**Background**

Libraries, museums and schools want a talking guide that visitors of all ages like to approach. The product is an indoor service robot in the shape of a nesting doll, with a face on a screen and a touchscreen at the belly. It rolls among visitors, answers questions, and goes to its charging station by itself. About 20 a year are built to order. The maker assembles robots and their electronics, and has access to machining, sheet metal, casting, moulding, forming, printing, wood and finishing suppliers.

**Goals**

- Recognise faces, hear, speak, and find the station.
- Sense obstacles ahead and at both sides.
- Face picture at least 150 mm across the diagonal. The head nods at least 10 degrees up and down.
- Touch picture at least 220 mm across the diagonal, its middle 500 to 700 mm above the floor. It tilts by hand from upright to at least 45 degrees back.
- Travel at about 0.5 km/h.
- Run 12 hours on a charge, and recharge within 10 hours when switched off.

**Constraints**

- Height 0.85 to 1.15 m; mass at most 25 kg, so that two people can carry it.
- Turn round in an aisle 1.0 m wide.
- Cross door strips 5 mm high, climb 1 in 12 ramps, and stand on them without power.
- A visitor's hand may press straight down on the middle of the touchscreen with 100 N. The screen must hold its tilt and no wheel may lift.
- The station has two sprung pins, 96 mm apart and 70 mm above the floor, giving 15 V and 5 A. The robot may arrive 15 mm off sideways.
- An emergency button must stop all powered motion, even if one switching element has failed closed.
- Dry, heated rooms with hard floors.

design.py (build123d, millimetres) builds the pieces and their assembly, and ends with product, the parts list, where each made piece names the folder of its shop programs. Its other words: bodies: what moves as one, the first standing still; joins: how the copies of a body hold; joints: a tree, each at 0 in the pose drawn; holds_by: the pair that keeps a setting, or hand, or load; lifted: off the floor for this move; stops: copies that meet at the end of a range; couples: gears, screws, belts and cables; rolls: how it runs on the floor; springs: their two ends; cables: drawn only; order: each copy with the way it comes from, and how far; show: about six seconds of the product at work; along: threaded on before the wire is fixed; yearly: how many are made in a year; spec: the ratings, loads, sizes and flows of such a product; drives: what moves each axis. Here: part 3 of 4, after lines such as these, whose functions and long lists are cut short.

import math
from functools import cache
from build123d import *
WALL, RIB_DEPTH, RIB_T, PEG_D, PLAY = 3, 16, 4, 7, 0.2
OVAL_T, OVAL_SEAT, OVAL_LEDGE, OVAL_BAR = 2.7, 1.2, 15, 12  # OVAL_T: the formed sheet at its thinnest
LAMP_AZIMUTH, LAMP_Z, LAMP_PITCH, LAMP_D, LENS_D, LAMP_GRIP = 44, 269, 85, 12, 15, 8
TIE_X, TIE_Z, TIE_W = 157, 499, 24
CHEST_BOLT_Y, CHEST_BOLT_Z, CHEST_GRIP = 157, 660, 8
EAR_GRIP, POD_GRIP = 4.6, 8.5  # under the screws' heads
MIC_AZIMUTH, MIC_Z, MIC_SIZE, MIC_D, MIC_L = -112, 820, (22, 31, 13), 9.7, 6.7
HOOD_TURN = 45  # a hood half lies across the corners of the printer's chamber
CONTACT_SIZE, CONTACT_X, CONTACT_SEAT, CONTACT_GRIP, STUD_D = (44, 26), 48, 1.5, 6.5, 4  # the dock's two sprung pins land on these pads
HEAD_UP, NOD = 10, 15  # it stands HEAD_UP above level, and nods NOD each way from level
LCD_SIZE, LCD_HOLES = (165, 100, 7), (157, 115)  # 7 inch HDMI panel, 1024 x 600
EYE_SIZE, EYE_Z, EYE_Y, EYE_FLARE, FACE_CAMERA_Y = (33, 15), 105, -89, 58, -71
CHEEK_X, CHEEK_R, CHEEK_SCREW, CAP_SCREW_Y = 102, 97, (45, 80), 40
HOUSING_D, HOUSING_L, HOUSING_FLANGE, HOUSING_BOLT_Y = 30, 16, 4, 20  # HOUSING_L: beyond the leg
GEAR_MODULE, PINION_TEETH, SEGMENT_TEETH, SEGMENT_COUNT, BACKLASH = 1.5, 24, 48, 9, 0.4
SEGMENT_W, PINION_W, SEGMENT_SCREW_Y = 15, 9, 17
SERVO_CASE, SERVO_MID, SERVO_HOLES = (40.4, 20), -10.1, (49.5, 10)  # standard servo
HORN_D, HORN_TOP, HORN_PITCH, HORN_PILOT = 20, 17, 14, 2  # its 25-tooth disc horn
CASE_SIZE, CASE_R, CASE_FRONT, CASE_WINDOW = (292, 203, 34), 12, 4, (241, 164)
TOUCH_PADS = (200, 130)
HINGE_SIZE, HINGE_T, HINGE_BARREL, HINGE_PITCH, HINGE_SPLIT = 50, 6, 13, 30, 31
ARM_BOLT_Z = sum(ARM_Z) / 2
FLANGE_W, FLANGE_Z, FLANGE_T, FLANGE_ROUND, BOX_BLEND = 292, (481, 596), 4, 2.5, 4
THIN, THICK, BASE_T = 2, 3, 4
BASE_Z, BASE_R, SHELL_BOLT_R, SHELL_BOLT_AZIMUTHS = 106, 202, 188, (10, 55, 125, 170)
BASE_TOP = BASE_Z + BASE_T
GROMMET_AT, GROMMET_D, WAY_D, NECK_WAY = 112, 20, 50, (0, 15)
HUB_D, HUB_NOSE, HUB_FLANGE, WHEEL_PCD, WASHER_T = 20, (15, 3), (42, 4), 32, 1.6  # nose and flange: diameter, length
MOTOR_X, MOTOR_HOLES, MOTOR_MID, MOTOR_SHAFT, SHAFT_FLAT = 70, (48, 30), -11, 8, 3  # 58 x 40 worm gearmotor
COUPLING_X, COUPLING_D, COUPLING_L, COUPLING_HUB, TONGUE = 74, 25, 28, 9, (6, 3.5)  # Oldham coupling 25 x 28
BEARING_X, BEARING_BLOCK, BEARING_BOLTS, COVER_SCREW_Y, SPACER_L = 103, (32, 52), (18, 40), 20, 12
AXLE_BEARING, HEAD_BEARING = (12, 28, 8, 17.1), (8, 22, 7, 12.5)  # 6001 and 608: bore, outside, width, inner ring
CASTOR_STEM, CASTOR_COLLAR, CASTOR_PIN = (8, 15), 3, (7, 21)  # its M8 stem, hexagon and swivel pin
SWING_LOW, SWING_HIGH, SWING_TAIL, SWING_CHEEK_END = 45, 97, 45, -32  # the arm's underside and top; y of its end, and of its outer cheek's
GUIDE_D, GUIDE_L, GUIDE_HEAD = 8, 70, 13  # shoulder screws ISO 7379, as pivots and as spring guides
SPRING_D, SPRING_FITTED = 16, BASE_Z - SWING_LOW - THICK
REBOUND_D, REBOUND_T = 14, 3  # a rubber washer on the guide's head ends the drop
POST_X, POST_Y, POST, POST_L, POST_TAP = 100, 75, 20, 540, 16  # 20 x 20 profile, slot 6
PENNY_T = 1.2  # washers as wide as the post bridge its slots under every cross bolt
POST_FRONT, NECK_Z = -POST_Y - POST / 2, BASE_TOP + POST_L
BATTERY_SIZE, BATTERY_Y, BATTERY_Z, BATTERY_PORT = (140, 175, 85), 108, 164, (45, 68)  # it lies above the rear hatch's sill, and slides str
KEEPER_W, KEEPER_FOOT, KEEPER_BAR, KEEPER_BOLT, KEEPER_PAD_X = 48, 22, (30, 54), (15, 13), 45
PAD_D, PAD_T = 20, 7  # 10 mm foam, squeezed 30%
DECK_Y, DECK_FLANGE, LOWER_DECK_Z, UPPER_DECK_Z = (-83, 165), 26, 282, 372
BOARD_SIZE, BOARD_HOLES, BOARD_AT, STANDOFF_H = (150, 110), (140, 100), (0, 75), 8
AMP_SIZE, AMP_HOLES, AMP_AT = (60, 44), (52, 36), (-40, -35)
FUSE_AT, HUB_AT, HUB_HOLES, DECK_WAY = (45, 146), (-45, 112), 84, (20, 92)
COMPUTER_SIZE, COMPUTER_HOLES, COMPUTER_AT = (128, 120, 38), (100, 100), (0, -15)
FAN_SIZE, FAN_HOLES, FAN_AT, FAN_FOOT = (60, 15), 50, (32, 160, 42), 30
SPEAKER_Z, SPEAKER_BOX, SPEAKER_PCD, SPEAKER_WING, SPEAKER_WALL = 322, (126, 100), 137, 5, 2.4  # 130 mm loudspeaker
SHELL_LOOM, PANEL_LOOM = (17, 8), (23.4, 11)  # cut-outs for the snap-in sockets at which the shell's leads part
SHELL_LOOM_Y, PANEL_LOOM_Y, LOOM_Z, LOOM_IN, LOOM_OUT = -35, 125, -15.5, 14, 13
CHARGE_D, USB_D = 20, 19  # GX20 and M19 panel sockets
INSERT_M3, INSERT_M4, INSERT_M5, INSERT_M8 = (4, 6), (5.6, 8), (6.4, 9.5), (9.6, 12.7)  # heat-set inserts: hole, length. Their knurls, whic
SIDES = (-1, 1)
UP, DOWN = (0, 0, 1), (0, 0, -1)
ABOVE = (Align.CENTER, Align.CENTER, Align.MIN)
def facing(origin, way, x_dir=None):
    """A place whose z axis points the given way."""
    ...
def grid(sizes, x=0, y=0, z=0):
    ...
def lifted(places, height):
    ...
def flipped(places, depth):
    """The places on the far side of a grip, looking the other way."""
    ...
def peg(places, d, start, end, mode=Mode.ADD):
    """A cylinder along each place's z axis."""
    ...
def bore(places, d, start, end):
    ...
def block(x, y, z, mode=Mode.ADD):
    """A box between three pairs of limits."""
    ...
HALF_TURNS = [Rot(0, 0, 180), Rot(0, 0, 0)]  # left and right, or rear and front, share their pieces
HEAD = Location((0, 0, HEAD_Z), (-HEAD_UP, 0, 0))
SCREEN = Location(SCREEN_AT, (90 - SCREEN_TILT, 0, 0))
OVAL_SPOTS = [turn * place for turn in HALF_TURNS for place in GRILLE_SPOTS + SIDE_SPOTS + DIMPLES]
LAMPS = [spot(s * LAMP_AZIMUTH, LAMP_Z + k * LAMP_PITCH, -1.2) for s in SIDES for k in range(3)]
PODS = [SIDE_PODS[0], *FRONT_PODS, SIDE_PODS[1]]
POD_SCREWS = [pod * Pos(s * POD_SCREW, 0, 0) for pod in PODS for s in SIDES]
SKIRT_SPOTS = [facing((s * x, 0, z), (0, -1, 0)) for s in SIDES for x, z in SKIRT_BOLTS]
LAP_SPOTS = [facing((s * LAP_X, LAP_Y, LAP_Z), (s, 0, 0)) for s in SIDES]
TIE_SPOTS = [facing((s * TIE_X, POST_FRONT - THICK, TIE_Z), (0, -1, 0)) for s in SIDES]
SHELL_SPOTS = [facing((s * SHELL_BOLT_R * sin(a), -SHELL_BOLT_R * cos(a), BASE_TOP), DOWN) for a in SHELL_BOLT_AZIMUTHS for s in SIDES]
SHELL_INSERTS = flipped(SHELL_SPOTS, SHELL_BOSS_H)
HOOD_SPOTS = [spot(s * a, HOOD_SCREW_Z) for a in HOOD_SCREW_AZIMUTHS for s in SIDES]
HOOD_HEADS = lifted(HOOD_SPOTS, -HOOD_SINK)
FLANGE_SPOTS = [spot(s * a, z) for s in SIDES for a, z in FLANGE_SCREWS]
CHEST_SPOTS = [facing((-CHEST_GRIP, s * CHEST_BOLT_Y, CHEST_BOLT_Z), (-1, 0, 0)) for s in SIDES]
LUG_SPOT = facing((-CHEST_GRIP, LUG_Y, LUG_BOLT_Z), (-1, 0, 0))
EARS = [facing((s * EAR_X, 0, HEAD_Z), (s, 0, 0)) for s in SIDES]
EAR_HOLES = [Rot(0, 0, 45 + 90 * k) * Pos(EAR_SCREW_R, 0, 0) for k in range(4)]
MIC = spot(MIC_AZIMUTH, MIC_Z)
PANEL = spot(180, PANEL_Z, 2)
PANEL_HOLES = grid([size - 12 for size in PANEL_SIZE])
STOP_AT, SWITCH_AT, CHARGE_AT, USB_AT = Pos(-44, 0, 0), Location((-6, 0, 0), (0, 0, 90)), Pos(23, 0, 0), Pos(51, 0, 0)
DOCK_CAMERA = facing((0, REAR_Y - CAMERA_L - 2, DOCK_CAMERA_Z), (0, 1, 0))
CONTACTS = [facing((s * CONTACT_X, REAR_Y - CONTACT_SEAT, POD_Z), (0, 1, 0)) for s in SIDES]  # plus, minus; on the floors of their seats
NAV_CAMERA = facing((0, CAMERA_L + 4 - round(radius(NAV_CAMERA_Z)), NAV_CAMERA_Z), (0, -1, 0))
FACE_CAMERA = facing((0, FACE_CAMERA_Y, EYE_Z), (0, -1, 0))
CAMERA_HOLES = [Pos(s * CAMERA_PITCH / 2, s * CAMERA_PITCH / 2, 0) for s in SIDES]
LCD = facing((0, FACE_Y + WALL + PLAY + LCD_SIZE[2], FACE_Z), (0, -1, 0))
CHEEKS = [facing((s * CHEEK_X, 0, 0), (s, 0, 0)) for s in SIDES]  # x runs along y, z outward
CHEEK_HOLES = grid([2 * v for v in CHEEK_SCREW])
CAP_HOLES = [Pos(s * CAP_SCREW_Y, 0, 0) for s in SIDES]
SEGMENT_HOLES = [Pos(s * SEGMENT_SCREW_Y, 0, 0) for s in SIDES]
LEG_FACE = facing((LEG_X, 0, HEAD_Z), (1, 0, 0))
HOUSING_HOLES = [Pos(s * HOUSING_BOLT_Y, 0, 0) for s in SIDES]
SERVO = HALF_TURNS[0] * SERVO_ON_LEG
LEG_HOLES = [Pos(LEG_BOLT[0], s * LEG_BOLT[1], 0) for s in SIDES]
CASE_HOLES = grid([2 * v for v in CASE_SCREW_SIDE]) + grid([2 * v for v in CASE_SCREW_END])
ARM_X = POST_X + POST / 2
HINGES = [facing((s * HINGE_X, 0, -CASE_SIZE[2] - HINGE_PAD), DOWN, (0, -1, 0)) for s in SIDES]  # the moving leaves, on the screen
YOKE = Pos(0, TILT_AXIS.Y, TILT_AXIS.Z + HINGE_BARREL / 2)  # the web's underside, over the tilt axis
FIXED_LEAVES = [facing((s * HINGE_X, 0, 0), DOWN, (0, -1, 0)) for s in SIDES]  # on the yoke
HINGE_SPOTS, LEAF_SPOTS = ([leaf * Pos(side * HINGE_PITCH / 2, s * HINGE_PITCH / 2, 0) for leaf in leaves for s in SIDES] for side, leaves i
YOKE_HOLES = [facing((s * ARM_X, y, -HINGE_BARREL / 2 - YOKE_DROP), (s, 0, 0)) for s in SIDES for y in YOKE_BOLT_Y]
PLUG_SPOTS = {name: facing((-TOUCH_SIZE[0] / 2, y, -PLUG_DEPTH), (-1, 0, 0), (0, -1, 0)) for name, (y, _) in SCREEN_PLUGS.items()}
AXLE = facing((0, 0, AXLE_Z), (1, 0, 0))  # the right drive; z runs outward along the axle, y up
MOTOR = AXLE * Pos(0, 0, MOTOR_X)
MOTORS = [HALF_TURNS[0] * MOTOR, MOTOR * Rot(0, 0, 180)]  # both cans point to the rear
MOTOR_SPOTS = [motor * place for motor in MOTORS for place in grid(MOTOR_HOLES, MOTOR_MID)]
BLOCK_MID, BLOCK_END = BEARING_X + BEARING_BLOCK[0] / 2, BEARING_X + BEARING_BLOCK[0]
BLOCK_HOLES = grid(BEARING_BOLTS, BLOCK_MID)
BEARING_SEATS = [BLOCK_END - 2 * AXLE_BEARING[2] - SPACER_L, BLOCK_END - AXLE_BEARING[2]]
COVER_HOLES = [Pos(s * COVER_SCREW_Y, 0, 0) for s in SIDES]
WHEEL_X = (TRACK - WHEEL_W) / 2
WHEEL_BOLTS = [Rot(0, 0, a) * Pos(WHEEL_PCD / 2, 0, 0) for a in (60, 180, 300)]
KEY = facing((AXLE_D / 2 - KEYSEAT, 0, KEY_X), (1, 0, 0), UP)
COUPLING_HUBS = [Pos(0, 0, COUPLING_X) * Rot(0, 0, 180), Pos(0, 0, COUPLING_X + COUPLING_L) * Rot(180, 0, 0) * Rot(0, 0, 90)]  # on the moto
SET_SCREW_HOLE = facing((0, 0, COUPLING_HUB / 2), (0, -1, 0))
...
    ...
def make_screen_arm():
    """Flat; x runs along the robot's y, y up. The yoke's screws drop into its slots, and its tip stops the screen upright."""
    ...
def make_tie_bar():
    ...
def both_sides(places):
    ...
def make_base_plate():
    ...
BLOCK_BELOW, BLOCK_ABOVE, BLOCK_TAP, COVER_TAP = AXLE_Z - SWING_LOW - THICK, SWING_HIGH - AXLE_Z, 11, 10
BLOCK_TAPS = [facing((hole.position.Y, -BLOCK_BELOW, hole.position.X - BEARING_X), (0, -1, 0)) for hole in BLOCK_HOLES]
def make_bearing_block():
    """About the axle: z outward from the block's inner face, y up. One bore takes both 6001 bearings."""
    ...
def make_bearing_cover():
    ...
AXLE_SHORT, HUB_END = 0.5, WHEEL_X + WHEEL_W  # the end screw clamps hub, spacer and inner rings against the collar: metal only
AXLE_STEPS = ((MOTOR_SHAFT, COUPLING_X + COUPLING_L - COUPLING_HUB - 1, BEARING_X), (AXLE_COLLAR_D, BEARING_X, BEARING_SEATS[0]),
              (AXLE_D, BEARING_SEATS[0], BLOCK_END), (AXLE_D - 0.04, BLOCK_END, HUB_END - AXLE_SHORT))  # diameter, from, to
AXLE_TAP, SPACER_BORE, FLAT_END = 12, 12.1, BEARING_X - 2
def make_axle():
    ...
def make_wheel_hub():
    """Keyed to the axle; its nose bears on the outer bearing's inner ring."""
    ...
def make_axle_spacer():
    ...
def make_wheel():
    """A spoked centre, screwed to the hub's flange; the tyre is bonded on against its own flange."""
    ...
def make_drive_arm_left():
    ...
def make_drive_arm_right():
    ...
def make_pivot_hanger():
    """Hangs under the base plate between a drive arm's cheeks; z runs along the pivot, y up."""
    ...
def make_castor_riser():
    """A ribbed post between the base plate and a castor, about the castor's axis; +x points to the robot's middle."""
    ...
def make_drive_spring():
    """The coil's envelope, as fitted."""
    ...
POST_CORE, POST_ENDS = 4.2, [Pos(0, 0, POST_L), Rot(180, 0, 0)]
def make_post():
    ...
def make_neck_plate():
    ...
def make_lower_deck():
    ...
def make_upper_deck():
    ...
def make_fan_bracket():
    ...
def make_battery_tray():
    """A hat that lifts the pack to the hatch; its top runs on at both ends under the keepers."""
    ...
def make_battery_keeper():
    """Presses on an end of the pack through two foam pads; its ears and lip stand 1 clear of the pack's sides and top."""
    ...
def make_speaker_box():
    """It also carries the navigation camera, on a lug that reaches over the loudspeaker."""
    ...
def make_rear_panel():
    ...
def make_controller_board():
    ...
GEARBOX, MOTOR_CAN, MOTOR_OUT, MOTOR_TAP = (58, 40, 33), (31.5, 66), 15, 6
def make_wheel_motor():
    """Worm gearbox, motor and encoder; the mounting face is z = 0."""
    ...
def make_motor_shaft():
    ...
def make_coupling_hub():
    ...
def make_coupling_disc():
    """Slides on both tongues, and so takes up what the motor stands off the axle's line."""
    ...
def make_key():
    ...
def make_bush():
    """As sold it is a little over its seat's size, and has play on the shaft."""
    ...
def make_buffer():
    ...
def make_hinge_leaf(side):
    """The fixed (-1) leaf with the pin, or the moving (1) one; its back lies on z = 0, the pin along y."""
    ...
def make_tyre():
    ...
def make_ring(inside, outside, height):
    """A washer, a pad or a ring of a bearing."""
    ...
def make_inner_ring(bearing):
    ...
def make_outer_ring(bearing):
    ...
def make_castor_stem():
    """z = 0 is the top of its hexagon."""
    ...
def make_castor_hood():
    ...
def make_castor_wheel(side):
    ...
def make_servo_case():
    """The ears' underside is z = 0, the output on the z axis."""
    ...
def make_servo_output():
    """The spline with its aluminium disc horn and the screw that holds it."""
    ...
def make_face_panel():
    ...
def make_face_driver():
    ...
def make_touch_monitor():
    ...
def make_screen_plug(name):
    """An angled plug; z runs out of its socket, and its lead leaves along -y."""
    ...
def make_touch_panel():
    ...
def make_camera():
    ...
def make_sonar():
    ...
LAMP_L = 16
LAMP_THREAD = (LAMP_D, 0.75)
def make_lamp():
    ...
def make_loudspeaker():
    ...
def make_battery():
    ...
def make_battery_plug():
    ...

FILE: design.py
@cache
def make_loom_socket(size):
    """Snaps into a cut-out of this size from +z."""
    w, h = size
    with BuildPart() as socket:
        Box(w + 4, h + 3, 1.5, align=ABOVE)
        block((0.1 - w / 2, w / 2 - 0.1), (0.1 - h / 2, h / 2 - 0.1), (0, -LOOM_IN))
        for s in SIDES:
            block((s * (w / 2 - 0.2), s * (w / 2 + 0.5)), (-2, 2), (-THIN, -THIN - 3))  # barbs
        block((1.2 - w / 2, w / 2 - 1.2), (1.2 - h / 2, h / 2 - 1.2), (1.5, -8), Mode.SUBTRACT)
    return socket.part


@cache
def make_loom_plug(size):
    w, h = size
    with BuildPart() as plug:
        block((1.2 - w / 2, w / 2 - 1.2), (1.2 - h / 2, h / 2 - 1.2), (1.5, -8))
        block((-w / 2, w / 2), (-h / 2, h / 2), (1.5, LOOM_OUT))
        block((-2, 2), (0, h / 2 + 2.5), (1.5, LOOM_OUT - 2))  # latch
    return plug.part


def make_computer():
    w, d, h = COMPUTER_SIZE
    with BuildPart() as computer:
        with BuildSketch():
            RectangleRounded(w, d, 5)
        extrude(amount=h)
        with Locations((0, 0, h)):
            with GridLocations(9, 0, 13, 1):
                Box(5, d, 16, mode=Mode.SUBTRACT)  # fins
        bore(grid(COMPUTER_HOLES), 3, 0, 6)
    return computer.part


def make_usb_hub():
    with BuildPart() as hub:
        Box(32, HUB_HOLES - 12, 18, align=ABOVE)
        Box(20, HUB_HOLES + 10, 3, align=ABOVE)
        bore([Pos(0, s * HUB_HOLES / 2) for s in SIDES], 3.4, 0, 3)
    return hub.part


def make_amplifier():
    with BuildPart() as amplifier:
        Box(*AMP_SIZE, 1.6, align=ABOVE)
        Box(18, 18, 14, align=ABOVE)  # heat sink
        with GridLocations(44, 0, 2, 1):
            Box(8, 20, 11, align=ABOVE)  # terminals
        bore(grid(AMP_HOLES), 3.2, 0, 1.6)
    return amplifier.part


def make_fuse_holder():
    with BuildPart() as holder:
        Box(44, 16, 16, align=ABOVE)
        Box(19, 6, 26, align=ABOVE)  # the blade fuse
        Box(12, 36, 3, align=ABOVE)
        bore([Pos(0, s * 13) for s in SIDES], 3.4, 0, 3)
    return holder.part


def make_fan():
    side, depth = FAN_SIZE
    with BuildPart() as fan:
        with BuildSketch():
            RectangleRounded(side, side, 5)
            Circle(side / 2 - 1.5, mode=Mode.SUBTRACT)
            Circle(14.5)
        extrude(amount=depth)
        with PolarLocations(20, 3, 90):
            Box(18, 3, 2.4, align=ABOVE)  # struts
        with Locations((0, 0, 9)):
            with PolarLocations(20, 7):
                Box(15, 12, 1, rotation=(40, 0, 0))  # blades
        bore(grid((FAN_HOLES, FAN_HOLES)), 4.3, 0, depth)
    return fan.part


STOP_NECK, STOP_DEEP = 13, 47


def make_stop_body():
    with BuildPart() as body:
        peg([Pos()], 29.5, 0, 11)
        peg([Pos()], 22, 0, -STOP_NECK)
        bore([Pos()], 16.2, -6, 11)
    return body.part


def make_stop_contacts():
    """Two normally closed blocks, which clip onto the body's end from behind the panel."""
    with BuildPart() as contacts:
        block((-14.5, 14.5), (-14.5, 14.5), (-STOP_NECK, -STOP_NECK - 6))
        fillet(contacts.edges().filter_by(Axis.Z), 2)
        for s in SIDES:
            block((s * 0.15, s * 9.85), (-19, 19), (-STOP_NECK - 6, -STOP_DEEP))
    return contacts.part


def make_stop_head():
    with BuildPart() as head:
        peg([Pos()], 40, 16, 32)
        fillet(head.faces().sort_by(Axis.Z)[-1].edges(), 9)
        peg([Pos()], 16, 0, 16)
    return head.part


ROCKER_PIVOT, ROCKER_TILT = facing((0, 0, 1), (0, 1, 0)), 8


def make_main_switch():
    with BuildPart() as switch:
        Box(31, 25, 2.2, align=ABOVE)
        block((-14.1, 14.1), (-10.9, 10.9), (0, -17))
        block((-13, 13), (-9.7, 9.7), (3, -6), Mode.SUBTRACT)
        bore([ROCKER_PIVOT], 1.7, -10.4, 10.4)
        for s in SIDES:
            block((s * 14, s * 14.8), (-4, 4), (-THIN, -THIN - 3))  # barbs
            block((s * 5 - 0.4, s * 5 + 0.4), (-3.15, 3.15), (-17, -26))  # tabs
    return switch.part


def make_switch_rocker():
    with BuildPart() as rocker:
        with Locations(ROCKER_PIVOT):
            Box(24, 6, 19, rotation=(0, 0, -ROCKER_TILT))
        peg([ROCKER_PIVOT], 1.6, -10.3, 10.3)
    return rocker.part


CHARGE_PINS = [Rot(0, 0, a) * Pos(5.5, 0, 0) for a in (210, 330, 90)]  # plus, minus, drive inhibit


def make_socket(d, flange, mouth):
    """A round panel socket: the flange on z = 0, the thread below it."""
    with BuildPart() as socket:
        peg([Pos()], flange, 0, 3)
        peg([Pos()], d, 0, -16)
        with Locations((0, 0, 3)):
            if len(mouth) == 1:
                Cylinder(mouth[0] / 2, 18, mode=Mode.SUBTRACT)
                peg([Pos()], mouth[0] - 1.6, -9, -1)  # the insulator
                bore(CHARGE_PINS, 2.5, -8, 0)
            else:
                Box(*mouth, 18, mode=Mode.SUBTRACT)
    return socket.part


LUG_T, LUG_SLEEVE = 0.8, (7.8, 18.3)  # the ring's thickness; where its sleeve starts and ends
LUG_BARREL = [facing((0, 0, 2), (1, 0, 0))]

@cache
def make_ring_terminal():
    """The wire leaves along +x."""
    with BuildPart() as lug:
        with BuildSketch():
            Circle(4.25)
            Rectangle(7.6, 3.4, align=(Align.MIN, Align.CENTER))
            Circle(2.15, mode=Mode.SUBTRACT)
        extrude(amount=LUG_T)
        peg(LUG_BARREL, 4, 7, 11.8)
        bore(LUG_BARREL, 4 - 2 * LUG_T, 7, 11.8)
    return lug.part


@cache
def make_terminal_sleeve():
    with BuildPart() as sleeve:
        peg(LUG_BARREL, 4.9, *LUG_SLEEVE)
        fillet(sleeve.faces().sort_by(Axis.X)[-1].edges(), 0.2)
        bore(LUG_BARREL, 4.06, *LUG_SLEEVE)
    return sleeve.part


@cache
def make_grommet(d, t):
    """For a hole of d in a sheet of t."""
    with BuildPart() as grommet:
        peg([Pos()], d + 5, t, t + 2)
        fillet(grommet.edges().group_by(Axis.Z)[-1], 1)
        peg([Pos()], d, 0, t)
        with Locations((0, 0, -1)):
            Cone(d / 2 - 0.5, d / 2 + 0.8, 2)  # the barb
        bore([Pos()], d - 5, -2, t + 2)
    return grommet.part


@cache
def make_guide_screw():
    with BuildPart() as screw:
        peg([Pos()], 6, 0, -11)
        peg([Pos()], GUIDE_D, 0, GUIDE_L)
        peg([Pos()], GUIDE_HEAD, GUIDE_L, GUIDE_L + 5.5)
        with BuildSketch(Plane.XY.offset(GUIDE_L + 5.5)):
            RegularPolygon(2, 6, major_radius=False)
        extrude(amount=-3.3, mode=Mode.SUBTRACT)
    return screw.part


@cache
def make_nut(d, across, height, collar=0):
    with BuildPart() as nut:
        with BuildSketch():
            RegularPolygon(across / 2, 6, major_radius=False)
        extrude(amount=height)
        if collar:
            peg([Pos()], across * 0.9, height, height + collar)
        bore([Pos()], d, 0, height + collar)
    return nut.part


HEADS = {"ISO4762": {3: (5.5, 3), 4: (7, 4), 5: (8.5, 5), 6: (10, 6)}, "ISO7380": {3: (5.7, 1.65), 4: (7.6, 2.2), 5: (9.5, 2.75), 6: (10.5, 3.3)},
         "ISO10642": {3: (6.72, 1.86), 5: (11.2, 3.1)}, "TAPPING": {2.2: (4.2, 1.8), 2.9: (5.5, 2.4)}}  # diameter and height
NUTS = {3: (5.5, 2.4, 1.6), 4: (7, 3.2, 1.8), 5: (8, 4.7, 1.5), 6: (10, 5.2, 1.8)}  # across flats, height, nylon collar
WASHERS = {3: (3.2, 7, 0.5), 4: (4.3, 9, 0.8)}  # bore, outside, thickness
CLINCH = {3: (4.2, 6.3, 1.5), 4: (5.4, 7.9, 2), 5: (6.4, 8.7, 2)}  # shank, body, height


@cache
def make_standard(name):
    """A standard fastener by its name."""
    kind, size = name.split()
    d, length = ([float(v) for v in size.lstrip("M").split("x")] + [0])[:2]
    if kind in ("ISO4032", "ISO10511"):
        return make_nut(d, *NUTS[d][:2 + (kind == "ISO10511")])
    if kind == "ISO7089":
        return make_ring(*WASHERS[d])
    if kind == "PENNY":
        return make_ring(d + 0.3, length, PENNY_T)
    if kind == "STUD":  # z = 0 is its flush head
        return make_ring(0, d, length)
    if kind == "DIN137":
        return make_ring(d + 0.4, 2 * d, 0.5)
    here = [Pos()]
    with BuildPart() as part:
        if kind == "SEMS":  # z = 0 is its captive washer's underside
            add([make_ring(0, 3 * d, 1), Pos(0, 0, 1) * make_standard(f"ISO7380 {size}")])
        elif kind in ("INSERT", "HEATSET"):
            peg(here, {3: INSERT_M3, 4: INSERT_M4, 5: INSERT_M5, 8: INSERT_M8}[d][0], 0, -length)
        elif kind == "STANDOFF":
            peg(here, CLINCH[d][0], 0, length)
        elif kind == "CLINCH":
            peg(here, CLINCH[d][0], 0, -0.9)
            peg(here, CLINCH[d][1], 0, CLINCH[d][2])
        if kind in ("INSERT", "HEATSET", "STANDOFF", "CLINCH"):
            bore(here, d, -20, 20)
        elif kind != "SEMS":
            point = 0.8 * d * (kind == "TAPPING")
            across, high = HEADS[kind][d] if kind in HEADS else (d, 0)
            head = {"ISO4762": [(d / 2, 0), (across / 2, 0), (across / 2, high)], "ISO10642": [(d / 2, -high), (across / 2, 0)], "ISO4026": [(d / 2, 0)]}.get(
                kind, [(d / 2, 0), (across / 2, 0), (across / 2, 0.25 * high), (0.42 * across, 0.65 * high), (0.27 * across, high)])
            tip = [(0.1 * d, -length), (d / 2, point - length)] if point else [(d / 2, -length)]
            with BuildSketch(Plane.XZ):
                Polygon((0, -length), *tip, *head, (0, head[-1][1]), align=None)
            revolve()
            with BuildSketch(Plane.XY.offset(head[-1][1])):
                RegularPolygon(0.33 * d, 6)
            extrude(amount=-0.35 * d, mode=Mode.SUBTRACT)
    return part.part


# ---------------------------------------------------------------- where the fasteners sit
def on(parent, places):
    return [parent * place for place in places]


LOWER_DECK, UPPER_DECK = Pos(0, 0, LOWER_DECK_Z), Pos(0, 0, UPPER_DECK_Z)
LEFT_CHEEK, SPEAKER = HEAD * CHEEKS[0], SPEAKER_BACK * Pos(0, 0, SPEAKER_BOX[1])
CAMERAS = [HEAD * FACE_CAMERA, NAV_CAMERA, DOCK_CAMERA]
PINION = SERVO * Pos(0, 0, HORN_TOP) * Rot(0, 0, -HEAD_UP * SEGMENT_TEETH / PINION_TEETH)
WHEEL = AXLE * Pos(0, 0, HUB_END) * Rot(0, 180, 0)
AXLE_END = both_sides([AXLE * Pos(0, 0, HUB_END)])
WHEEL_SPOTS = flipped(both_sides(on(AXLE, WHEEL_BOLTS)), -WHEEL_X)
COUPLINGS = both_sides(on(AXLE, COUPLING_HUBS))
CONTACT_BACKS = flipped(CONTACTS, CONTACT_GRIP)  # washer, nut, ring terminal and locking nut follow each other on the stud
CONTACT_LUGS = [place * Rot(0, 0, 90) for place in lifted(CONTACT_BACKS, WASHERS[4][2] + NUTS[4][1])]
TRAY_SPOTS = lifted(TRAY_HOLES, BASE_TOP + THIN)
BATTERY = Pos(0, BATTERY_Y, BATTERY_Z)
DECK_SPOTS = lifted(on(LOWER_DECK, DECK_HOLES) + on(UPPER_DECK, DECK_HOLES), POST)
UNIT_SPOTS = lifted(on(LOWER_DECK, FUSE_HOLES) + on(UPPER_DECK, HUB_BOLTS), 3) + lifted(on(UPPER_DECK, FAN_FEET), THIN)
FAN_SPOTS = flipped(on(UPPER_DECK * FAN, grid((FAN_HOLES, FAN_HOLES))), THIN)
LEG_SPOTS = lifted(both_sides(LEG_HOLES), NECK_Z + 2 * THICK)
HOUSING_SPOTS = both_sides(on(LEG_FACE, HOUSING_HOLES))
SERVO_SPOTS = on(SERVO, grid(SERVO_HOLES, SERVO_MID, 0, 2.5))
CAP_SPOTS = [HEAD * cheek * hole for cheek in CHEEKS for hole in CAP_HOLES]
# Screws through the posts' cross holes, their heads on wide washers: the arms, the tie bar and the speaker box hang on them as on studs.
ARM_SPOTS = [facing((i * DECK_X, j * POST_Y, ARM_BOLT_Z), (-i, 0, 0)) for i in SIDES for j in SIDES]
BAR_SPOTS, WING_SPOTS = ([facing((s * POST_X, POST_FRONT + POST, z), (0, 1, 0)) for s in SIDES] for z in (TIE_Z, SPEAKER_Z))
LEAF_BACKS = on(SCREEN, HINGE_SPOTS) + on(YOKE, LEAF_SPOTS)
# Screws that go into tapped metal have a nylon locking patch (DIN 267-28); they are listed by their plain standard
FASTENERS = {  # standard and places
    "Motor screw": ("ISO7380 M4x8", lifted(MOTOR_SPOTS, THICK)),
    "Set screw": ("ISO4026 M4x8", [hub * SET_SCREW_HOLE * Pos(0, 0, SHAFT_FLAT + 8) for hub in COUPLINGS]),
    "Wheel insert": ("HEATSET M4x8", WHEEL_SPOTS),
    "Hub screw": ("ISO7380 M4x12", lifted(WHEEL_SPOTS, HUB_FLANGE[1])),
    "Cover screw": ("ISO7380 M4x10", lifted(both_sides(on(AXLE, COVER_HOLES)), BLOCK_END + THIN)),
    "Wheel spring washer": ("DIN137 M6", lifted(AXLE_END, WASHER_T)),
    "Wheel screw": ("ISO7380 M6x12", lifted(AXLE_END, WASHER_T + 0.5)),
    "Block screw": ("ISO7380 M5x12", flipped(both_sides(BLOCK_HOLES), -SWING_LOW)),
    "Hanger insert": ("HEATSET M5x9.5", HANGER_SPOTS),
    "Hanger screw": ("ISO7380 M5x12", lifted(HANGER_SPOTS, BASE_T)),
    "Guide nut": ("ISO10511 M6", lifted(GUIDES, BASE_TOP) + flipped(SWING_SCREWS, THICK)),
    "Riser insert": ("HEATSET M5x9.5", RISER_SPOTS),
    "Riser screw": ("ISO7380 M5x12", lifted(RISER_SPOTS, BASE_T)),
    "Castor insert": ("HEATSET M8x12.7", flipped(RISERS, 0)),
    "Post screw": ("ISO7380 M5x16", flipped(POSTS, -BASE_Z) + lifted(POSTS, NECK_Z + THICK)),
    "Tray screw": ("ISO7380 M4x10", TRAY_SPOTS),
    "Tray nut": ("CLINCH M4", flipped(TRAY_SPOTS, THIN + BASE_T)),
    "Keeper screw": ("ISO7380 M4x8", lifted(KEEPER_SPOTS, THIN)),
    "Keeper nut": ("CLINCH M4", flipped(KEEPER_SPOTS, THIN)),
    "Deck washer": ("PENNY M5x20", DECK_SPOTS),
    "Deck screw": ("ISO7380 M5x35", lifted(DECK_SPOTS, PENNY_T)),
    "Deck nut": ("ISO10511 M5", flipped(DECK_SPOTS, POST + THIN)),
    "Standoff": ("STANDOFF M3x10", lifted(STANDOFFS, LOWER_DECK_Z - THIN)),
    "Board screw": ("ISO7380 M3x8", lifted(STANDOFFS, LOWER_DECK_Z + STANDOFF_H + 1.6)),
    "Unit screw": ("ISO7380 M3x10", UNIT_SPOTS),
    "Unit nut": ("ISO10511 M3", flipped(UNIT_SPOTS[:4], 3 + THIN) + flipped(UNIT_SPOTS[4:], 2 * THIN)),
    "Computer screw": ("ISO7380 M3x6", flipped(on(UPPER_DECK, grid(COMPUTER_HOLES, *COMPUTER_AT)), THIN)),
    "Fan screw": ("ISO7380 M4x25", FAN_SPOTS),
    "Fan nut": ("ISO10511 M4", flipped(FAN_SPOTS, THIN + FAN_SIZE[1])),
    "Arm washer": ("PENNY M5x20", ARM_SPOTS + BAR_SPOTS),
    "Arm screw": ("ISO7380 M5x35", lifted(ARM_SPOTS + BAR_SPOTS, PENNY_T)),
    "Arm nut": ("ISO10511 M5", flipped(ARM_SPOTS + BAR_SPOTS, POST + THICK)),
    "Speaker box washer": ("PENNY M5x20", WING_SPOTS + flipped(WING_SPOTS, POST + SPEAKER_WING)),
    "Speaker box screw": ("ISO7380 M5x35", lifted(WING_SPOTS, PENNY_T)),
    "Speaker box nut": ("ISO10511 M5", flipped(WING_SPOTS, POST + SPEAKER_WING + PENNY_T)),
    "Speaker screw": ("TAPPING 2.9x9.5", lifted(on(SPEAKER, SPEAKER_HOLES), 1.5)),
    "Leg screw": ("ISO7380 M4x12", LEG_SPOTS),
    "Leg nut": ("ISO10511 M4", flipped(LEG_SPOTS, 2 * THICK)),
    "Housing screw": ("ISO7380 M3x12", HOUSING_SPOTS),
    "Housing nut": ("ISO10511 M3", flipped(HOUSING_SPOTS, HOUSING_FLANGE + THICK)),
    "Servo washer": ("ISO7089 M3", SERVO_SPOTS),
    "Servo screw": ("ISO7380 M3x12", lifted(SERVO_SPOTS, 0.5)),
    "Servo nut": ("ISO10511 M3", flipped(SERVO_SPOTS, 2.5 + THICK)),
    "Pinion screw": ("ISO7380 M3x12", lifted(on(PINION, HORN_HOLES), PINION_W)),
    "Segment screw": ("TAPPING 2.9x9.5", lifted(on(LEFT_CHEEK, SEGMENT_HOLES), THIN)),
    "Pivot screw": ("ISO7380 M5x10", lifted(on(HEAD, CHEEKS), THIN)),
    "Cheek screw": ("TAPPING 2.9x9.5", lifted([HEAD * cheek * hole for cheek in CHEEKS for hole in CHEEK_HOLES], THIN)),
    "Cap nut": ("CLINCH M3", flipped(CAP_SPOTS, 0)),
    "Cap screw": ("ISO7380 M3x8", lifted(CAP_SPOTS, THIN + 4)),
    "Display screw": ("TAPPING 2.9x9.5", flipped(on(HEAD * LCD, grid(LCD_HOLES)), 1.6)),
    "Camera screw": ("TAPPING 2.2x6.5", flipped(on(CAMERAS[0], CAMERA_HOLES), 1.6) + on(NAV_CAMERA, CAMERA_HOLES) + flipped(on(DOCK_CAMERA, CAMERA_HOLES), 1.6)),
    "Pod screw": ("TAPPING 2.2x16", lifted(POD_SCREWS, POD_GRIP)),
    "Contact stud": ("STUD M4x20", flipped(CONTACTS, -THIN)),
    "Contact washer": ("ISO7089 M4", CONTACT_BACKS),
    "Contact nut": ("ISO4032 M4", lifted(CONTACT_BACKS, WASHERS[4][2])),
    "Terminal nut": ("ISO10511 M4", lifted(CONTACT_LUGS, LUG_T)),
    "Panel screw": ("TAPPING 2.9x9.5", lifted(on(PANEL, PANEL_HOLES), THIN)),
    "Shell insert": ("HEATSET M4x8", SHELL_INSERTS),
    "Shell screw": ("SEMS M4x16", lifted(SHELL_SPOTS, BASE_T)),
    "Seam insert": ("HEATSET M4x8", SKIRT_SPOTS + LAP_SPOTS),
    "Skirt screw": ("ISO4762 M4x16", lifted(SKIRT_SPOTS, 8)),
    "Lap screw": ("ISO4762 M4x12", lifted(LAP_SPOTS, 5)),
    "Tie nut": ("CLINCH M4", flipped(TIE_SPOTS, THICK)),
    "Tie screw": ("SEMS M4x16", lifted(TIE_SPOTS, 6)),
    "Oval insert": ("INSERT M3x6", lifted(OVAL_SPOTS, -OVAL_T - 0.05)),
    "Oval screw": ("ISO10642 M3x8", OVAL_SPOTS),
    "Flange insert": ("INSERT M3x6", lifted(FLANGE_SPOTS, -0.05)),
    "Flange screw": ("ISO7380 M3x8", lifted(FLANGE_SPOTS, FLANGE_T - 1)),
    "Hood insert": ("INSERT M3x6", lifted(HOOD_SPOTS, -WALL - PLAY - 0.05)),
    "Hood screw": ("ISO10642 M3x10", HOOD_HEADS),
    "Chest screw": ("ISO4762 M4x20", CHEST_SPOTS),
    "Chest nut": ("ISO4032 M4", flipped(CHEST_SPOTS, 2 * CHEST_GRIP)),
    "Lug screw": ("ISO4762 M3x20", [LUG_SPOT]),
    "Lug nut": ("ISO4032 M3", flipped([LUG_SPOT], 2 * CHEST_GRIP)),
    "Ear screw": ("TAPPING 2.2x9.5", lifted([ear * hole for ear in EARS for hole in EAR_HOLES], EAR_GRIP)),
    "Case insert": ("INSERT M3x6", lifted(on(SCREEN, CASE_HOLES), -CASE_FRONT)),
    "Case screw": ("ISO10642 M3x10", on(SCREEN, CASE_HOLES)),
    "Hinge insert": ("HEATSET M5x9.5", LEAF_BACKS[:4]),
    "Hinge screw": ("ISO10642 M5x12", lifted(LEAF_BACKS, HINGE_T + 0.3)),
    "Yoke nut": ("CLINCH M5", flipped(LEAF_BACKS[4:] + on(YOKE, YOKE_HOLES), THICK)),
    "Yoke screw": ("ISO7380 M5x10", lifted(on(YOKE, YOKE_HOLES), THICK)),
}


def fasteners(name):
    standard, places = FASTENERS[name]
    return [place * make_standard(standard) for place in places]


PANEL_FACE = PANEL * Pos(0, 0, THIN)
LAMP_NUTS = flipped(LAMPS, LAMP_GRIP)
DECK_GROMMET, NECK_GROMMET = UPPER_DECK * Pos(*DECK_WAY, -THIN), Pos(*NECK_WAY, NECK_Z)
BATTERY_PADS = [keeper * facing((s * KEEPER_PAD_X, 0, sum(KEEPER_BAR) / 2), (0, -1, 0)) for keeper in KEEPERS for s in SIDES]
LOOMS = on(UPPER_DECK, SHELL_LOOMS + [PANEL_LOOM_AT])

if __name__ == "__main__":
    assembly = Compound(children=[
        Location((0, 0, BASE_Z)) * make_base_plate(),  # Base plate-1
        Location() * make_skirt_front_left(),  # Skirt front left-1
        Location() * make_skirt_front_right(),  # Skirt front right-1
        Location() * make_skirt_rear_left(),  # Skirt rear left-1
        Location() * make_skirt_rear_right(),  # Skirt rear right-1
        Location() * make_belly_front_left(),  # Belly front left-1
        Location() * make_belly_front_right(),  # Belly front right-1
        Location() * make_belly_rear_left(),  # Belly rear left-1
        Location() * make_belly_rear_right(),  # Belly rear right-1
        Rot(0, 0, -HOOD_TURN) * make_hood_left(),  # Hood left-1
        Rot(0, 0, -HOOD_TURN) * make_hood_right(),  # Hood right-1
        *[turn * make_grille() for turn in HALF_TURNS],  # Grille
        *[turn * make_side_oval() for turn in HALF_TURNS],  # Side oval
        *[place * make_ear_cap() for place in EARS],  # Ear cap
        *[place * make_sonar_pod() for place in PODS],  # Sonar pod
        *[place * make_dock_contact() for place in CONTACTS],  # Dock contact
        Location() * make_screen_bracket(),  # Screen bracket-1
        HEAD * make_face_shell(),  # Face shell-1
        HEAD * make_rear_head_shell(),  # Rear head shell-1
        *[HEAD * place * make_head_cap() for place in CHEEKS],  # Head cap
        *[HEAD * place * make_head_cheek() for place in CHEEKS],  # Head cheek
        *[HEAD * place * make_head_pivot() for place in CHEEKS],  # Head pivot
        HEAD * facing((0, EYE_Y, EYE_Z), (0, -1, 0)) * make_camera_window(),  # Camera window-1
        HEAD * facing((-CHEEK_X, 0, 0), (1, 0, 0), DOWN) * make_gear_segment(),  # Gear segment-1
        PINION * make_pinion(),  # Pinion-1
        *[turn * make_yoke_leg() for turn in HALF_TURNS],  # Yoke leg
        *[place * make_bearing_housing() for place in lifted(both_sides([LEG_FACE]), HOUSING_L - HOUSING_H)],  # Bearing housing
        SCREEN * make_screen_frame(),  # Screen frame-1
        SCREEN * make_screen_tray(),  # Screen tray-1
        YOKE * make_screen_yoke(),  # Screen yoke-1
        *[facing((x, 0, 0), (1, 0, 0)) * make_screen_arm() for x in (-ARM_X - THICK, ARM_X)],  # Screen arm
        facing((0, POST_FRONT, TIE_Z), (0, -1, 0)) * make_tie_bar(),  # Tie bar-1
        *[place * make_bearing_block() for place in lifted(both_sides([AXLE]), BEARING_X)],  # Bearing block
        *[place * make_bearing_cover() for place in lifted(both_sides([AXLE]), BLOCK_END)],  # Bearing cover
        *[place * make_axle() for place in both_sides([AXLE])],  # Axle
        *[place * make_axle_spacer() for place in lifted(both_sides([AXLE]), BEARING_SEATS[0] + AXLE_BEARING[2])],  # Axle spacer
        *[place * make_wheel_hub() for place in both_sides([AXLE])],  # Wheel hub
        *[place * make_wheel() for place in both_sides([WHEEL])],  # Wheel
        Location() * make_drive_arm_left(),  # Drive arm left-1
        Location() * make_drive_arm_right(),  # Drive arm right-1
        *[place * make_pivot_hanger() for place in HANGERS],  # Pivot hanger
        *[place * make_drive_spring() for place in lifted(GUIDES, BASE_Z - SPRING_FITTED)],  # Drive spring
        *[place * make_castor_riser() for place in RISERS],  # Castor riser
        *[place * make_post() for place in lifted(POSTS, BASE_TOP)],  # Post
        Location((0, 0, NECK_Z)) * make_neck_plate(),  # Neck plate-1
        LOWER_DECK * make_lower_deck(),  # Lower deck-1
        UPPER_DECK * make_upper_deck(),  # Upper deck-1
        UPPER_DECK * make_fan_bracket(),  # Fan bracket-1
        Location() * make_battery_tray(),  # Battery tray-1
        *[place * make_battery_keeper() for place in KEEPERS],  # Battery keeper
        SPEAKER_BACK * make_speaker_box(),  # Speaker box-1
        PANEL * make_rear_panel(),  # Rear panel-1
        LOWER_DECK * Pos(*BOARD_AT, STANDOFF_H) * make_controller_board(),  # Controller board-1
        *[place * make_wheel_motor() for place in MOTORS],  # Wheel motor
        *[place * make_motor_shaft() for place in both_sides([MOTOR])],  # Motor shaft
        *[place * make_coupling_hub() for place in COUPLINGS],  # Coupling hub
        *[place * make_coupling_disc() for place in both_sides([AXLE])],  # Coupling disc
        *[place * make_key() for place in both_sides([AXLE * KEY])],  # Key
        *[place * make_tyre() for place in both_sides([WHEEL])],  # Tyre
        *[place * make_inner_ring(AXLE_BEARING) for place in both_sides([AXLE * Pos(0, 0, x) for x in BEARING_SEATS])],  # Axle bearing inner
        *[place * make_outer_ring(AXLE_BEARING) for place in both_sides([AXLE * Pos(0, 0, x) for x in BEARING_SEATS])],  # Axle bearing outer
        *[place * make_inner_ring(HEAD_BEARING) for place in lifted(both_sides([LEG_FACE]), HOUSING_L - HEAD_BEARING[2])],  # Head bearing inner
        *[place * make_outer_ring(HEAD_BEARING) for place in lifted(both_sides([LEG_FACE]), HOUSING_L - HEAD_BEARING[2])],  # Head bearing outer
        *[place * make_castor_stem() for place in CASTORS],  # Castor stem
        *[place * make_castor_hood() for place in CASTORS],  # Castor hood
        *[place * make_castor_wheel(1) for place in CASTORS],  # Castor left wheel
        *[place * make_castor_wheel(-1) for place in CASTORS],  # Castor right wheel
        *[place * make_guide_screw() for place in flipped(GUIDES, -BASE_Z) + SWING_SCREWS],  # Guide screw
        *[place * make_ring(GUIDE_D + 0.4, REBOUND_D, REBOUND_T) for place in lifted(GUIDES, BASE_Z - GUIDE_L)],  # Rebound washer
        *[place * end * make_bush() for place in HANGERS for end in HANGER_ENDS],  # Bush
        *[place * make_buffer() for place in both_sides([Pos(BLOCK_MID, 0, BASE_Z)])],  # Buffer
        *[place * make_ring_terminal() for place in CONTACT_LUGS],  # Ring terminal
        *[place * make_terminal_sleeve() for place in CONTACT_LUGS],  # Terminal sleeve
        SERVO * make_servo_case(),  # Servo case-1
        PINION * Pos(0, 0, -HORN_TOP) * make_servo_output(),  # Servo output-1
        HEAD * LCD * make_face_panel(),  # Face panel-1
        HEAD * LCD * make_face_driver(),  # Face driver-1
        SCREEN * Pos(0, 0, -CASE_FRONT) * make_touch_monitor(),  # Touch monitor-1
        SCREEN * Pos(0, 0, -CASE_FRONT) * make_touch_panel(),  # Touch panel-1
        SCREEN * PLUG_SPOTS["HDMI plug"] * make_screen_plug("HDMI plug"),  # HDMI plug-1
        SCREEN * PLUG_SPOTS["USB plug"] * make_screen_plug("USB plug"),  # USB plug-1
        SCREEN * PLUG_SPOTS["Audio plug"] * make_screen_plug("Audio plug"),  # Audio plug-1
        *[place * make_hinge_leaf(-1) for place in on(YOKE, FIXED_LEAVES)],  # Hinge fixed leaf
        *[place * make_hinge_leaf(1) for place in on(SCREEN, HINGES)],  # Hinge moving leaf
        *[place * make_ring(0, PAD_D, PAD_T) for place in BATTERY_PADS + on(SCREEN, grid(TOUCH_PADS, z=PAD_SEAT))],  # Foam pad
        *[place * make_camera() for place in CAMERAS],  # Camera
        *[place * make_sonar() for place in PODS],  # Sonar
        *[place * make_lamp() for place in LAMPS[0::3] + LAMPS[2::3]],  # Green lamp
        *[place * make_lamp() for place in LAMPS[1::3]],  # Yellow lamp
        *[place * make_nut(LAMP_D, 14, 3) for place in LAMP_NUTS],  # Lamp nut
        MIC * Pos(0, 0, MIC_SIZE[2] - 2 - MIC_L) * make_ring(0, MIC_D, MIC_L),  # Microphone-1
        SPEAKER * make_loudspeaker(),  # Loudspeaker-1
        BATTERY * make_battery(),  # Battery-1
        BATTERY * BATTERY_SOCKET * make_battery_plug(),  # Battery plug-1
        *[place * make_loom_socket(SHELL_LOOM) for place in LOOMS[:2]],  # Shell loom socket
        *[place * make_loom_plug(SHELL_LOOM) for place in LOOMS[:2]],  # Shell loom plug
        LOOMS[2] * make_loom_socket(PANEL_LOOM),  # Panel loom socket-1
        LOOMS[2] * make_loom_plug(PANEL_LOOM),  # Panel loom plug-1
        UPPER_DECK * Pos(*COMPUTER_AT) * make_computer(),  # Computer-1

        UPPER_DECK * Pos(*HUB_AT) * make_usb_hub(),  # USB hub-1
        LOWER_DECK * Pos(*AMP_AT, STANDOFF_H) * make_amplifier(),  # Amplifier-1
        LOWER_DECK * Pos(*FUSE_AT) * make_fuse_holder(),  # Fuse holder-1
        UPPER_DECK * FAN * make_fan(),  # Fan-1
        PANEL_FACE * STOP_AT * make_stop_body(),  # Stop button-1
        PANEL_FACE * STOP_AT * make_stop_head(),  # Stop button head-1
        PANEL_FACE * STOP_AT * make_stop_contacts(),  # Stop button contacts-1
        flipped([PANEL * STOP_AT], 0)[0] * make_ring(22, 29, 6),  # Stop button nut-1
        PANEL_FACE * SWITCH_AT * make_main_switch(),  # Main switch-1
        PANEL_FACE * SWITCH_AT * make_switch_rocker(),  # Main switch rocker-1
        PANEL_FACE * CHARGE_AT * make_socket(CHARGE_D, 24, (17,)),  # Charging socket-1
        flipped([PANEL * CHARGE_AT], 0)[0] * make_nut(CHARGE_D, 23, 3),  # Charging socket nut-1
        PANEL_FACE * USB_AT * make_socket(USB_D, 23, (13, 5.5)),  # USB socket-1
        flipped([PANEL * USB_AT], 0)[0] * make_ring(USB_D, 23, 4),  # USB socket nut-1
        *[place * make_grommet(GROMMET_D, BASE_T) for place in lifted(GROMMETS, BASE_Z)],  # Grommet
        DECK_GROMMET * make_grommet(WAY_D, THIN),  # Deck grommet-1
        NECK_GROMMET * make_grommet(WAY_D, THICK),  # Neck grommet-1
        *[place * make_ring(6.4, 18, WASHER_T) for place in AXLE_END],  # Large washer
        *fasteners("Motor screw"),  # Motor screw
        *fasteners("Set screw"),  # Set screw
        *fasteners("Wheel insert"),  # Wheel insert
        *fasteners("Hub screw"),  # Hub screw
        *fasteners("Cover screw"),  # Cover screw
        *fasteners("Wheel spring washer"),  # Wheel spring washer
        *fasteners("Wheel screw"),  # Wheel screw
        *fasteners("Block screw"),  # Block screw
        *fasteners("Hanger insert"),  # Hanger insert
        *fasteners("Hanger screw"),  # Hanger screw
        *fasteners("Riser insert"),  # Riser insert
        *fasteners("Riser screw"),  # Riser screw
        *fasteners("Castor insert"),  # Castor insert
        *fasteners("Guide nut"),  # Guide nut
        *fasteners("Post screw"),  # Post screw
        *fasteners("Tray screw"),  # Tray screw
        *fasteners("Tray nut"),  # Tray nut
        *fasteners("Keeper screw"),  # Keeper screw
        *fasteners("Keeper nut"),  # Keeper nut
        *fasteners("Deck washer"),  # Deck washer
        *fasteners("Deck screw"),  # Deck screw
        *fasteners("Deck nut"),  # Deck nut
        *fasteners("Standoff"),  # Standoff
        *fasteners("Board screw"),  # Board screw
        *fasteners("Unit screw"),  # Unit screw
        *fasteners("Unit nut"),  # Unit nut
        *fasteners("Computer screw"),  # Computer screw
        *fasteners("Fan screw"),  # Fan screw
        *fasteners("Fan nut"),  # Fan nut
        *fasteners("Arm washer"),  # Arm washer
        *fasteners("Arm screw"),  # Arm screw
        *fasteners("Arm nut"),  # Arm nut
        *fasteners("Speaker box washer"),  # Speaker box washer
        *fasteners("Speaker box screw"),  # Speaker box screw
        *fasteners("Speaker box nut"),  # Speaker box nut
        *fasteners("Speaker screw"),  # Speaker screw
        *fasteners("Leg screw"),  # Leg screw
        *fasteners("Leg nut"),  # Leg nut
        *fasteners("Housing screw"),  # Housing screw
        *fasteners("Housing nut"),  # Housing nut
        *fasteners("Servo washer"),  # Servo washer
        *fasteners("Servo screw"),  # Servo screw
        *fasteners("Servo nut"),  # Servo nut
        *fasteners("Pinion screw"),  # Pinion screw
        *fasteners("Segment screw"),  # Segment screw
        *fasteners("Pivot screw"),  # Pivot screw
        *fasteners("Cheek screw"),  # Cheek screw
        *fasteners("Cap nut"),  # Cap nut
        *fasteners("Cap screw"),  # Cap screw
        *fasteners("Display screw"),  # Display screw
        *fasteners("Camera screw"),  # Camera screw
        *fasteners("Pod screw"),  # Pod screw
        *fasteners("Contact stud"),  # Contact stud
        *fasteners("Contact washer"),  # Contact washer
        *fasteners("Contact nut"),  # Contact nut
        *fasteners("Terminal nut"),  # Terminal nut
        *fasteners("Panel screw"),  # Panel screw
        *fasteners("Shell insert"),  # Shell insert
        *fasteners("Shell screw"),  # Shell screw
        *fasteners("Seam insert"),  # Seam insert
        *fasteners("Skirt screw"),  # Skirt screw
        *fasteners("Lap screw"),  # Lap screw
        *fasteners("Tie nut"),  # Tie nut
        *fasteners("Tie screw"),  # Tie screw
        *fasteners("Oval insert"),  # Oval insert
        *fasteners("Oval screw"),  # Oval screw
        *fasteners("Flange insert"),  # Flange insert
        *fasteners("Flange screw"),  # Flange screw
        *fasteners("Hood insert"),  # Hood insert
        *fasteners("Hood screw"),  # Hood screw
        *fasteners("Chest screw"),  # Chest screw
        *fasteners("Chest nut"),  # Chest nut
        *fasteners("Lug screw"),  # Lug screw
        *fasteners("Lug nut"),  # Lug nut
        *fasteners("Ear screw"),  # Ear screw
        *fasteners("Case insert"),  # Case insert
        *fasteners("Case screw"),  # Case screw
        *fasteners("Hinge insert"),  # Hinge insert
        *fasteners("Hinge screw"),  # Hinge screw
        *fasteners("Yoke nut"),  # Yoke nut
        *fasteners("Yoke screw"),  # Yoke screw
    ])


# ---------------------------------------------------------------- the product
def made(material, finish, **more):
    return {"material": material, "finish": finish, **more}


def bought(name, material, finish, grams, **more):
    return {"bought": name, "material": material, "finish": finish, "grams": grams, **more}


def thread(male, d, pitch, start, end, places=(Pos(),)):
    return [{"male": male, "d": d, "pitch": pitch, "from": (p * Pos(0, 0, start)).position, "to": (p * Pos(0, 0, end)).position} for p in places]


def copies(name, *numbers):
    """The named copies of a piece; all of a fastener's if no number is given."""
    return [f"{name}-{n}" for n in numbers or range(1, len(FASTENERS[name][1]) + 1)]


def put(names, way=UP, travel=60):
    return {"put": [names] if isinstance(names, str) else names, "from": [round(v, 4) for v in Vector(way)], "travel": travel}


def axis_of(place):
    return Plane(place).z_dir


def fit(name, *numbers, travel=None):
    """Steps that bring fasteners in along their own axes, those of one direction together."""
    standard, places = FASTENERS[name]
    steps = {}
    for copy in copies(name, *numbers):
        way = tuple(round(v, 4) for v in axis_of(places[int(copy.rpartition("-")[2]) - 1]))
        steps.setdefault(way, []).append(copy)
    length = float(standard.partition("x")[2] or 6)
    return [put(names, way, travel or length + 4) for way, names in steps.items()]


def group(name, *steps):
    return {"group": name, "steps": list(steps)}


WHITE, BLUE, ALUMINIUM = "#f1eeee paint", "#123f7c paint", "aluminium 5052-H32"
SECTIONS = [f"{tier} {depth} {side}" for tier in ("Skirt", "Belly") for depth in ("front", "rear") for side in ("left", "right")]
MADE = {
    **{name: made("PA12", WHITE) for name in SECTIONS + ["Hood left", "Hood right", "Face shell", "Rear head shell", "Screen bracket", "Screen frame", "Screen tray"]},
    "Grille": made("PETG", BLUE), "Side oval": made("PETG", BLUE), "Head cap": made("PA12", BLUE), "Ear cap": made("PA12", BLUE), "Sonar pod": made("PETG", WHITE),
    **{name: made("PETG", "dark grey plastic") for name in ("Gear segment", "Pinion", "Bearing housing", "Wheel", "Castor riser", "Pivot hanger")},
    "Speaker box": made("PA12", "dark grey plastic"),
    **{name: made(ALUMINIUM, "aluminium") for name in ("Base plate", "Neck plate", "Lower deck", "Upper deck", "Fan bracket", "Battery tray", "Battery keeper",
                                                       "Tie bar", "Yoke leg", "Head cheek", "Bearing cover", "Drive arm left", "Drive arm right")},
    **{name: made(ALUMINIUM, "black paint") for name in ("Screen arm", "Screen yoke", "Rear panel")},
    "Dock contact": made("brass C260", "nickel"), "Camera window": made("acrylic", "black plastic"),
    "Post": made("aluminium 6063-T6", "aluminium", threads=thread(False, 5, 0.8, 0, -POST_TAP, POST_ENDS)),
    "Bearing block": made("aluminium 6061-T6", "aluminium", threads=thread(False, 5, 0.8, 0, -BLOCK_TAP, BLOCK_TAPS)
                          + thread(False, 4, 0.7, BEARING_BLOCK[0], BEARING_BLOCK[0] - COVER_TAP, COVER_HOLES)),
    "Axle spacer": made("aluminium 6061-T6", "aluminium"), "Wheel hub": made("aluminium 6061-T6", "aluminium"),
    "Axle": made("steel C45", "blackened steel", threads=thread(False, 6, 1, AXLE_STEPS[-1][2], AXLE_STEPS[-1][2] - AXLE_TAP)),
    "Head pivot": made("free-cutting steel 11SMnPb30", "blackened steel", threads=thread(False, 5, 0.8, PIVOT_SPIGOT, -PIVOT_TAP)),
    "Drive spring": made("spring steel", "steel"), "Controller board": made("FR4", "green plastic")}
GEARMOTOR = "worm gear motor 12 V 30 rpm, 1.8 N m, 58 x 40, shaft 8 mm, with two-channel Hall encoder"
CASTOR, RING_TERMINAL = "twin-wheel castor 40, M8 x 15, 25 kg", "crimp ring terminal M4, blue, 1.5-2.5 mm2"
HOBBY_SERVO = "hobby servo standard 60 g, digital, 6 V, 180 deg, 2 N m at stall, with disc horn"
FACE_DISPLAY, TOUCH_DISPLAY = "7 inch HDMI display 1024 x 600, 5 V 2.5 W", "10.1 inch HDMI touch display 1280 x 800, 5 V 4 W"
STOP_BUTTON, ROCKER = "emergency stop button LAY37, 22 mm, mushroom 40, turn to release, 2 NC", "rocker switch KCD4, 1-pole, 16 A, snap-in 28.5 x 22"
CHARGING_SOCKET, USB_SOCKET = "GX20 panel socket, 3 sunken female contacts, 10 A", "USB-A panel socket, M19"
OLDHAM, TORQUE_HINGE = "Oldham coupling 25 x 28, bores 8 and 8, acetal disc, 4 N m", "torque hinge 50 x 50, left, 2.5 N m, for M5"
SHELL_CONNECTOR, PANEL_CONNECTOR = "keyed latching panel connector, 10 ways, pitch 3, 5 A", "keyed latching panel connector, 10 ways, pitch 4.2, 13 A"
BRIGHT = [f"{name} screw" for name in ("Hood", "Chest", "Lug", "Case", "Flange", "Oval", "Skirt", "Lap", "Hinge", "Yoke")]  # A2 where they show
SPECIALS = {
    "SEMS M4x16": bought("button head screw M4 x 16 with captive washer 12 x 1, A2", "stainless steel", "stainless steel", 2.8, threads=thread(True, 4, 0.7, 0, -15)),
    "HEATSET M4x8": bought("heat-set insert M4 x 8, knurled 6.3 for a 5.6 hole", "brass", "brass", 0.9, threads=thread(False, 4, 0.7, 0, -INSERT_M4[1])),
    "HEATSET M5x9.5": bought("heat-set insert M5 x 9.5, knurled 7.1 for a 6.4 hole", "brass", "brass", 1.1, threads=thread(False, 5, 0.8, 0, -INSERT_M5[1])),
    "HEATSET M8x12.7": bought("heat-set insert M8 x 12.7, knurled 10.2 for a 9.6 hole", "brass", "brass", 3, threads=thread(False, 8, 1.25, 0, -INSERT_M8[1])),
    "PENNY M5x20": bought("large or penny washer M5, 20 x 1.2, zinc steel", "mild steel", "zinc steel", 2.8)}
BOUGHT = {
    "Wheel motor": bought(GEARMOTOR, "zinc alloy", "zinc alloy", 400, threads=thread(False, 4, 0.7, 0, -MOTOR_TAP, grid(MOTOR_HOLES, MOTOR_MID))),
    "Motor shaft": bought(GEARMOTOR, "steel", "steel", 19),
    "Coupling hub": bought(OLDHAM, "aluminium", "aluminium", 12, threads=thread(False, 4, 0.7, MOTOR_SHAFT / 2, COUPLING_D / 2, [SET_SCREW_HOLE])),
    "Coupling disc": bought(OLDHAM, "acetal (POM)", "black plastic", 5),
    "Key": bought("parallel key DIN6885 A 4 x 4 x 16, steel C45", "steel C45", "bright steel", 1.9),
    "Tyre": bought("solid rubber tyre 150 x 24, bore 126", "rubber", "black rubber", 135),
    "Axle bearing inner": {"bought": "BEARING 6001"}, "Axle bearing outer": {"bought": "BEARING 6001"},
    "Head bearing inner": {"bought": "BEARING 608"}, "Head bearing outer": {"bought": "BEARING 608"},
    "Castor stem": bought(CASTOR, "zinc steel", "zinc steel", 14.7, threads=thread(True, CASTOR_STEM[0], 1.25, 0, CASTOR_STEM[1])),
    "Castor hood": bought(CASTOR, "pa6", "black plastic", 17.2),
    **{f"Castor {side} wheel": bought(CASTOR, "pa6", "black plastic", 8.7) for side in ("left", "right")},
    "Guide screw": bought("shoulder screw 8 x 70, M6, ISO 7379, 12.9", "alloy steel 12.9", "blackened steel", 35, threads=thread(True, 6, 1, -2.6, -11)),
    "Rebound washer": bought("rubber washer 8.4 x 14 x 3, NBR", "rubber", "black rubber", 0.4),
    "Ring terminal": bought(RING_TERMINAL, "copper, tinned", "tin", 0.74), "Terminal sleeve": bought(RING_TERMINAL, "pvc", "blue plastic", 0.09),
    "Bush": bought("flanged plain bush 8 x 10 x 10, flange 15, plastic", "filled pa6 with solid lubricant", "dark grey plastic", 0.55),
    "Buffer": bought("self-adhesive rubber foot 20 x 8, 6 kg", "polyurethane", "black rubber", 2.1),
    "Hinge fixed leaf": bought(TORQUE_HINGE, "zinc die-cast", "black powder coated", 71), "Hinge moving leaf": bought(TORQUE_HINGE, "zinc die-cast", "black powder coated", 49),
    "HDMI plug": bought("HDMI plug, angled, on its lead", "PVC", "black plastic", 8), "USB plug": bought("USB plug, angled, on its lead", "PVC", "#8c2f46 plastic", 5),
    "Audio plug": bought("audio plug 3.5 mm, angled, on its lead", "PVC", "#24503c plastic", 4),
    "Servo case": bought(HOBBY_SERVO, "pa6, glass-filled", "black plastic", 59),
    "Servo output": bought(HOBBY_SERVO, "aluminium", "aluminium", 5, threads=thread(False, 3, 0.5, HORN_TOP, HORN_TOP - 3.5, HORN_HOLES)),
    "Face panel": bought(FACE_DISPLAY, "glass", "#a4d8f4 plastic", 170), "Face driver": bought(FACE_DISPLAY, "FR4", "blue plastic", 70),
    "Touch monitor": bought(TOUCH_DISPLAY, "ABS", "black plastic", 260), "Touch panel": bought(TOUCH_DISPLAY, "glass", "#c6e2fa plastic", 260),
    "Foam pad": bought("self-adhesive EPDM foam pad 20 x 10", "foam", "black rubber", 0.5),
    "Camera": bought("USB camera board 32 x 32, HD, 5 V 0.6 W", "FR4", "black plastic", 12),
    "Sonar": bought("ultrasonic range module HC-SR04 with upright socket, 5 V 15 mA", "FR4", "#26282a plastic", 9),
    "Green lamp": bought("panel LED lamp 12 mm, 9 to 15 V, 20 mA, green", "PC", "#35f0c0 plastic", 4, threads=thread(True, *LAMP_THREAD, -1, 2 - LAMP_L)),
    "Yellow lamp": bought("panel LED lamp 12 mm, 9 to 15 V, 20 mA, yellow", "PC", "#f8f4b8 plastic", 4, threads=thread(True, *LAMP_THREAD, -1, 2 - LAMP_L)),
    "Lamp nut": bought("panel nut M12 x 0.75, 14 across flats", "brass", "nickel", 1.4, threads=thread(False, *LAMP_THREAD, 0, 3)),
    "Microphone": bought("electret microphone capsule 9.7 x 6.7, omnidirectional, -40 dB", "aluminium", "aluminium", 1),
    "Loudspeaker": bought("loudspeaker 130 mm, 4 ohm, 25 W (200 W peak)", "steel", "black plastic", 480),
    "Battery": bought("LiFePO4 battery 12.8 V 30 Ah, 4S5P of 32700 cells, with protection board (BMS), thermistor, 15 A fuse and sunken XT60 socket",
                      "ABS", "dark grey plastic", 3300),
    "Battery plug": bought("XT60 plug, keyed, 30 A", "PA6", "yellow plastic", 4),
    "Shell loom socket": bought(f"{SHELL_CONNECTOR}, snap-in socket", "pa6", "black plastic", 3), "Shell loom plug": bought(f"{SHELL_CONNECTOR}, plug", "pa6", "black plastic", 3),
    "Panel loom socket": bought(f"{PANEL_CONNECTOR}, snap-in socket", "pa6", "white plastic", 6), "Panel loom plug": bought(f"{PANEL_CONNECTOR}, plug", "pa6", "white plastic", 6),
    "Computer": bought("fanless mini computer with Wi-Fi, 2 HDMI, input 9 to 36 V, 15 W", "aluminium", "black paint", 620,
                       threads=thread(False, 3, 0.5, 0, 6, grid(COMPUTER_HOLES))),
    "USB hub": bought("USB hub, 7 ports, 5 V", "ABS", "black plastic", 55),
    "Amplifier": bought("class D amplifier module, supply 8 to 26 V, 15 W into 4 ohm", "FR4", "blue plastic", 35),
    "Fuse holder": bought("blade fuse holder with 10 A fuse", "PA6", "black plastic", 16),
    "Fan": bought("axial fan 60 x 60 x 15, 5 V 1.3 W, 26 m3/h", "pbt, glass-filled", "black plastic", 41),
    "Stop button": bought(STOP_BUTTON, "pa6", "black plastic", 14, threads=thread(True, 22, 1.5, -0.5, -STOP_NECK)),
    "Stop button contacts": bought(STOP_BUTTON, "pa6", "grey plastic", 28),
    "Stop button head": bought(STOP_BUTTON, "pa6", "red plastic", 14),
    "Stop button nut": bought(STOP_BUTTON, "pa6", "grey plastic", 4, threads=thread(False, 22, 1.5, 0, 6)),
    "Main switch": bought(ROCKER, "pa6", "black plastic", 9), "Main switch rocker": bought(ROCKER, "pa6", "black plastic", 3),
    "Charging socket": bought(CHARGING_SOCKET, "zinc alloy", "nickel", 19, threads=thread(True, CHARGE_D, 1, 0, -12)),
    "Charging socket nut": bought(CHARGING_SOCKET, "brass", "nickel", 3, threads=thread(False, CHARGE_D, 1, 0, 3)),
    "USB socket": bought(USB_SOCKET, "pa6", "black plastic", 10, threads=thread(True, USB_D, 1, 0, -12)),
    "USB socket nut": bought(USB_SOCKET, "pa6", "black plastic", 1, threads=thread(False, USB_D, 1, 0, 4)),
    "Grommet": bought("push-in rubber grommet for a 20 mm hole, bore 15, 4 mm panel", "rubber", "black rubber", 2),
    "Deck grommet": bought("push-in rubber grommet for a 50 mm hole, bore 45, 2 mm panel", "rubber", "black rubber", 4),
    "Neck grommet": bought("push-in rubber grommet for a 50 mm hole, bore 45, 3 mm panel", "rubber", "black rubber", 4),
    "Large washer": bought("large washer ISO7093 M6, 18 x 1.6", "mild steel", "zinc steel", 2.8),
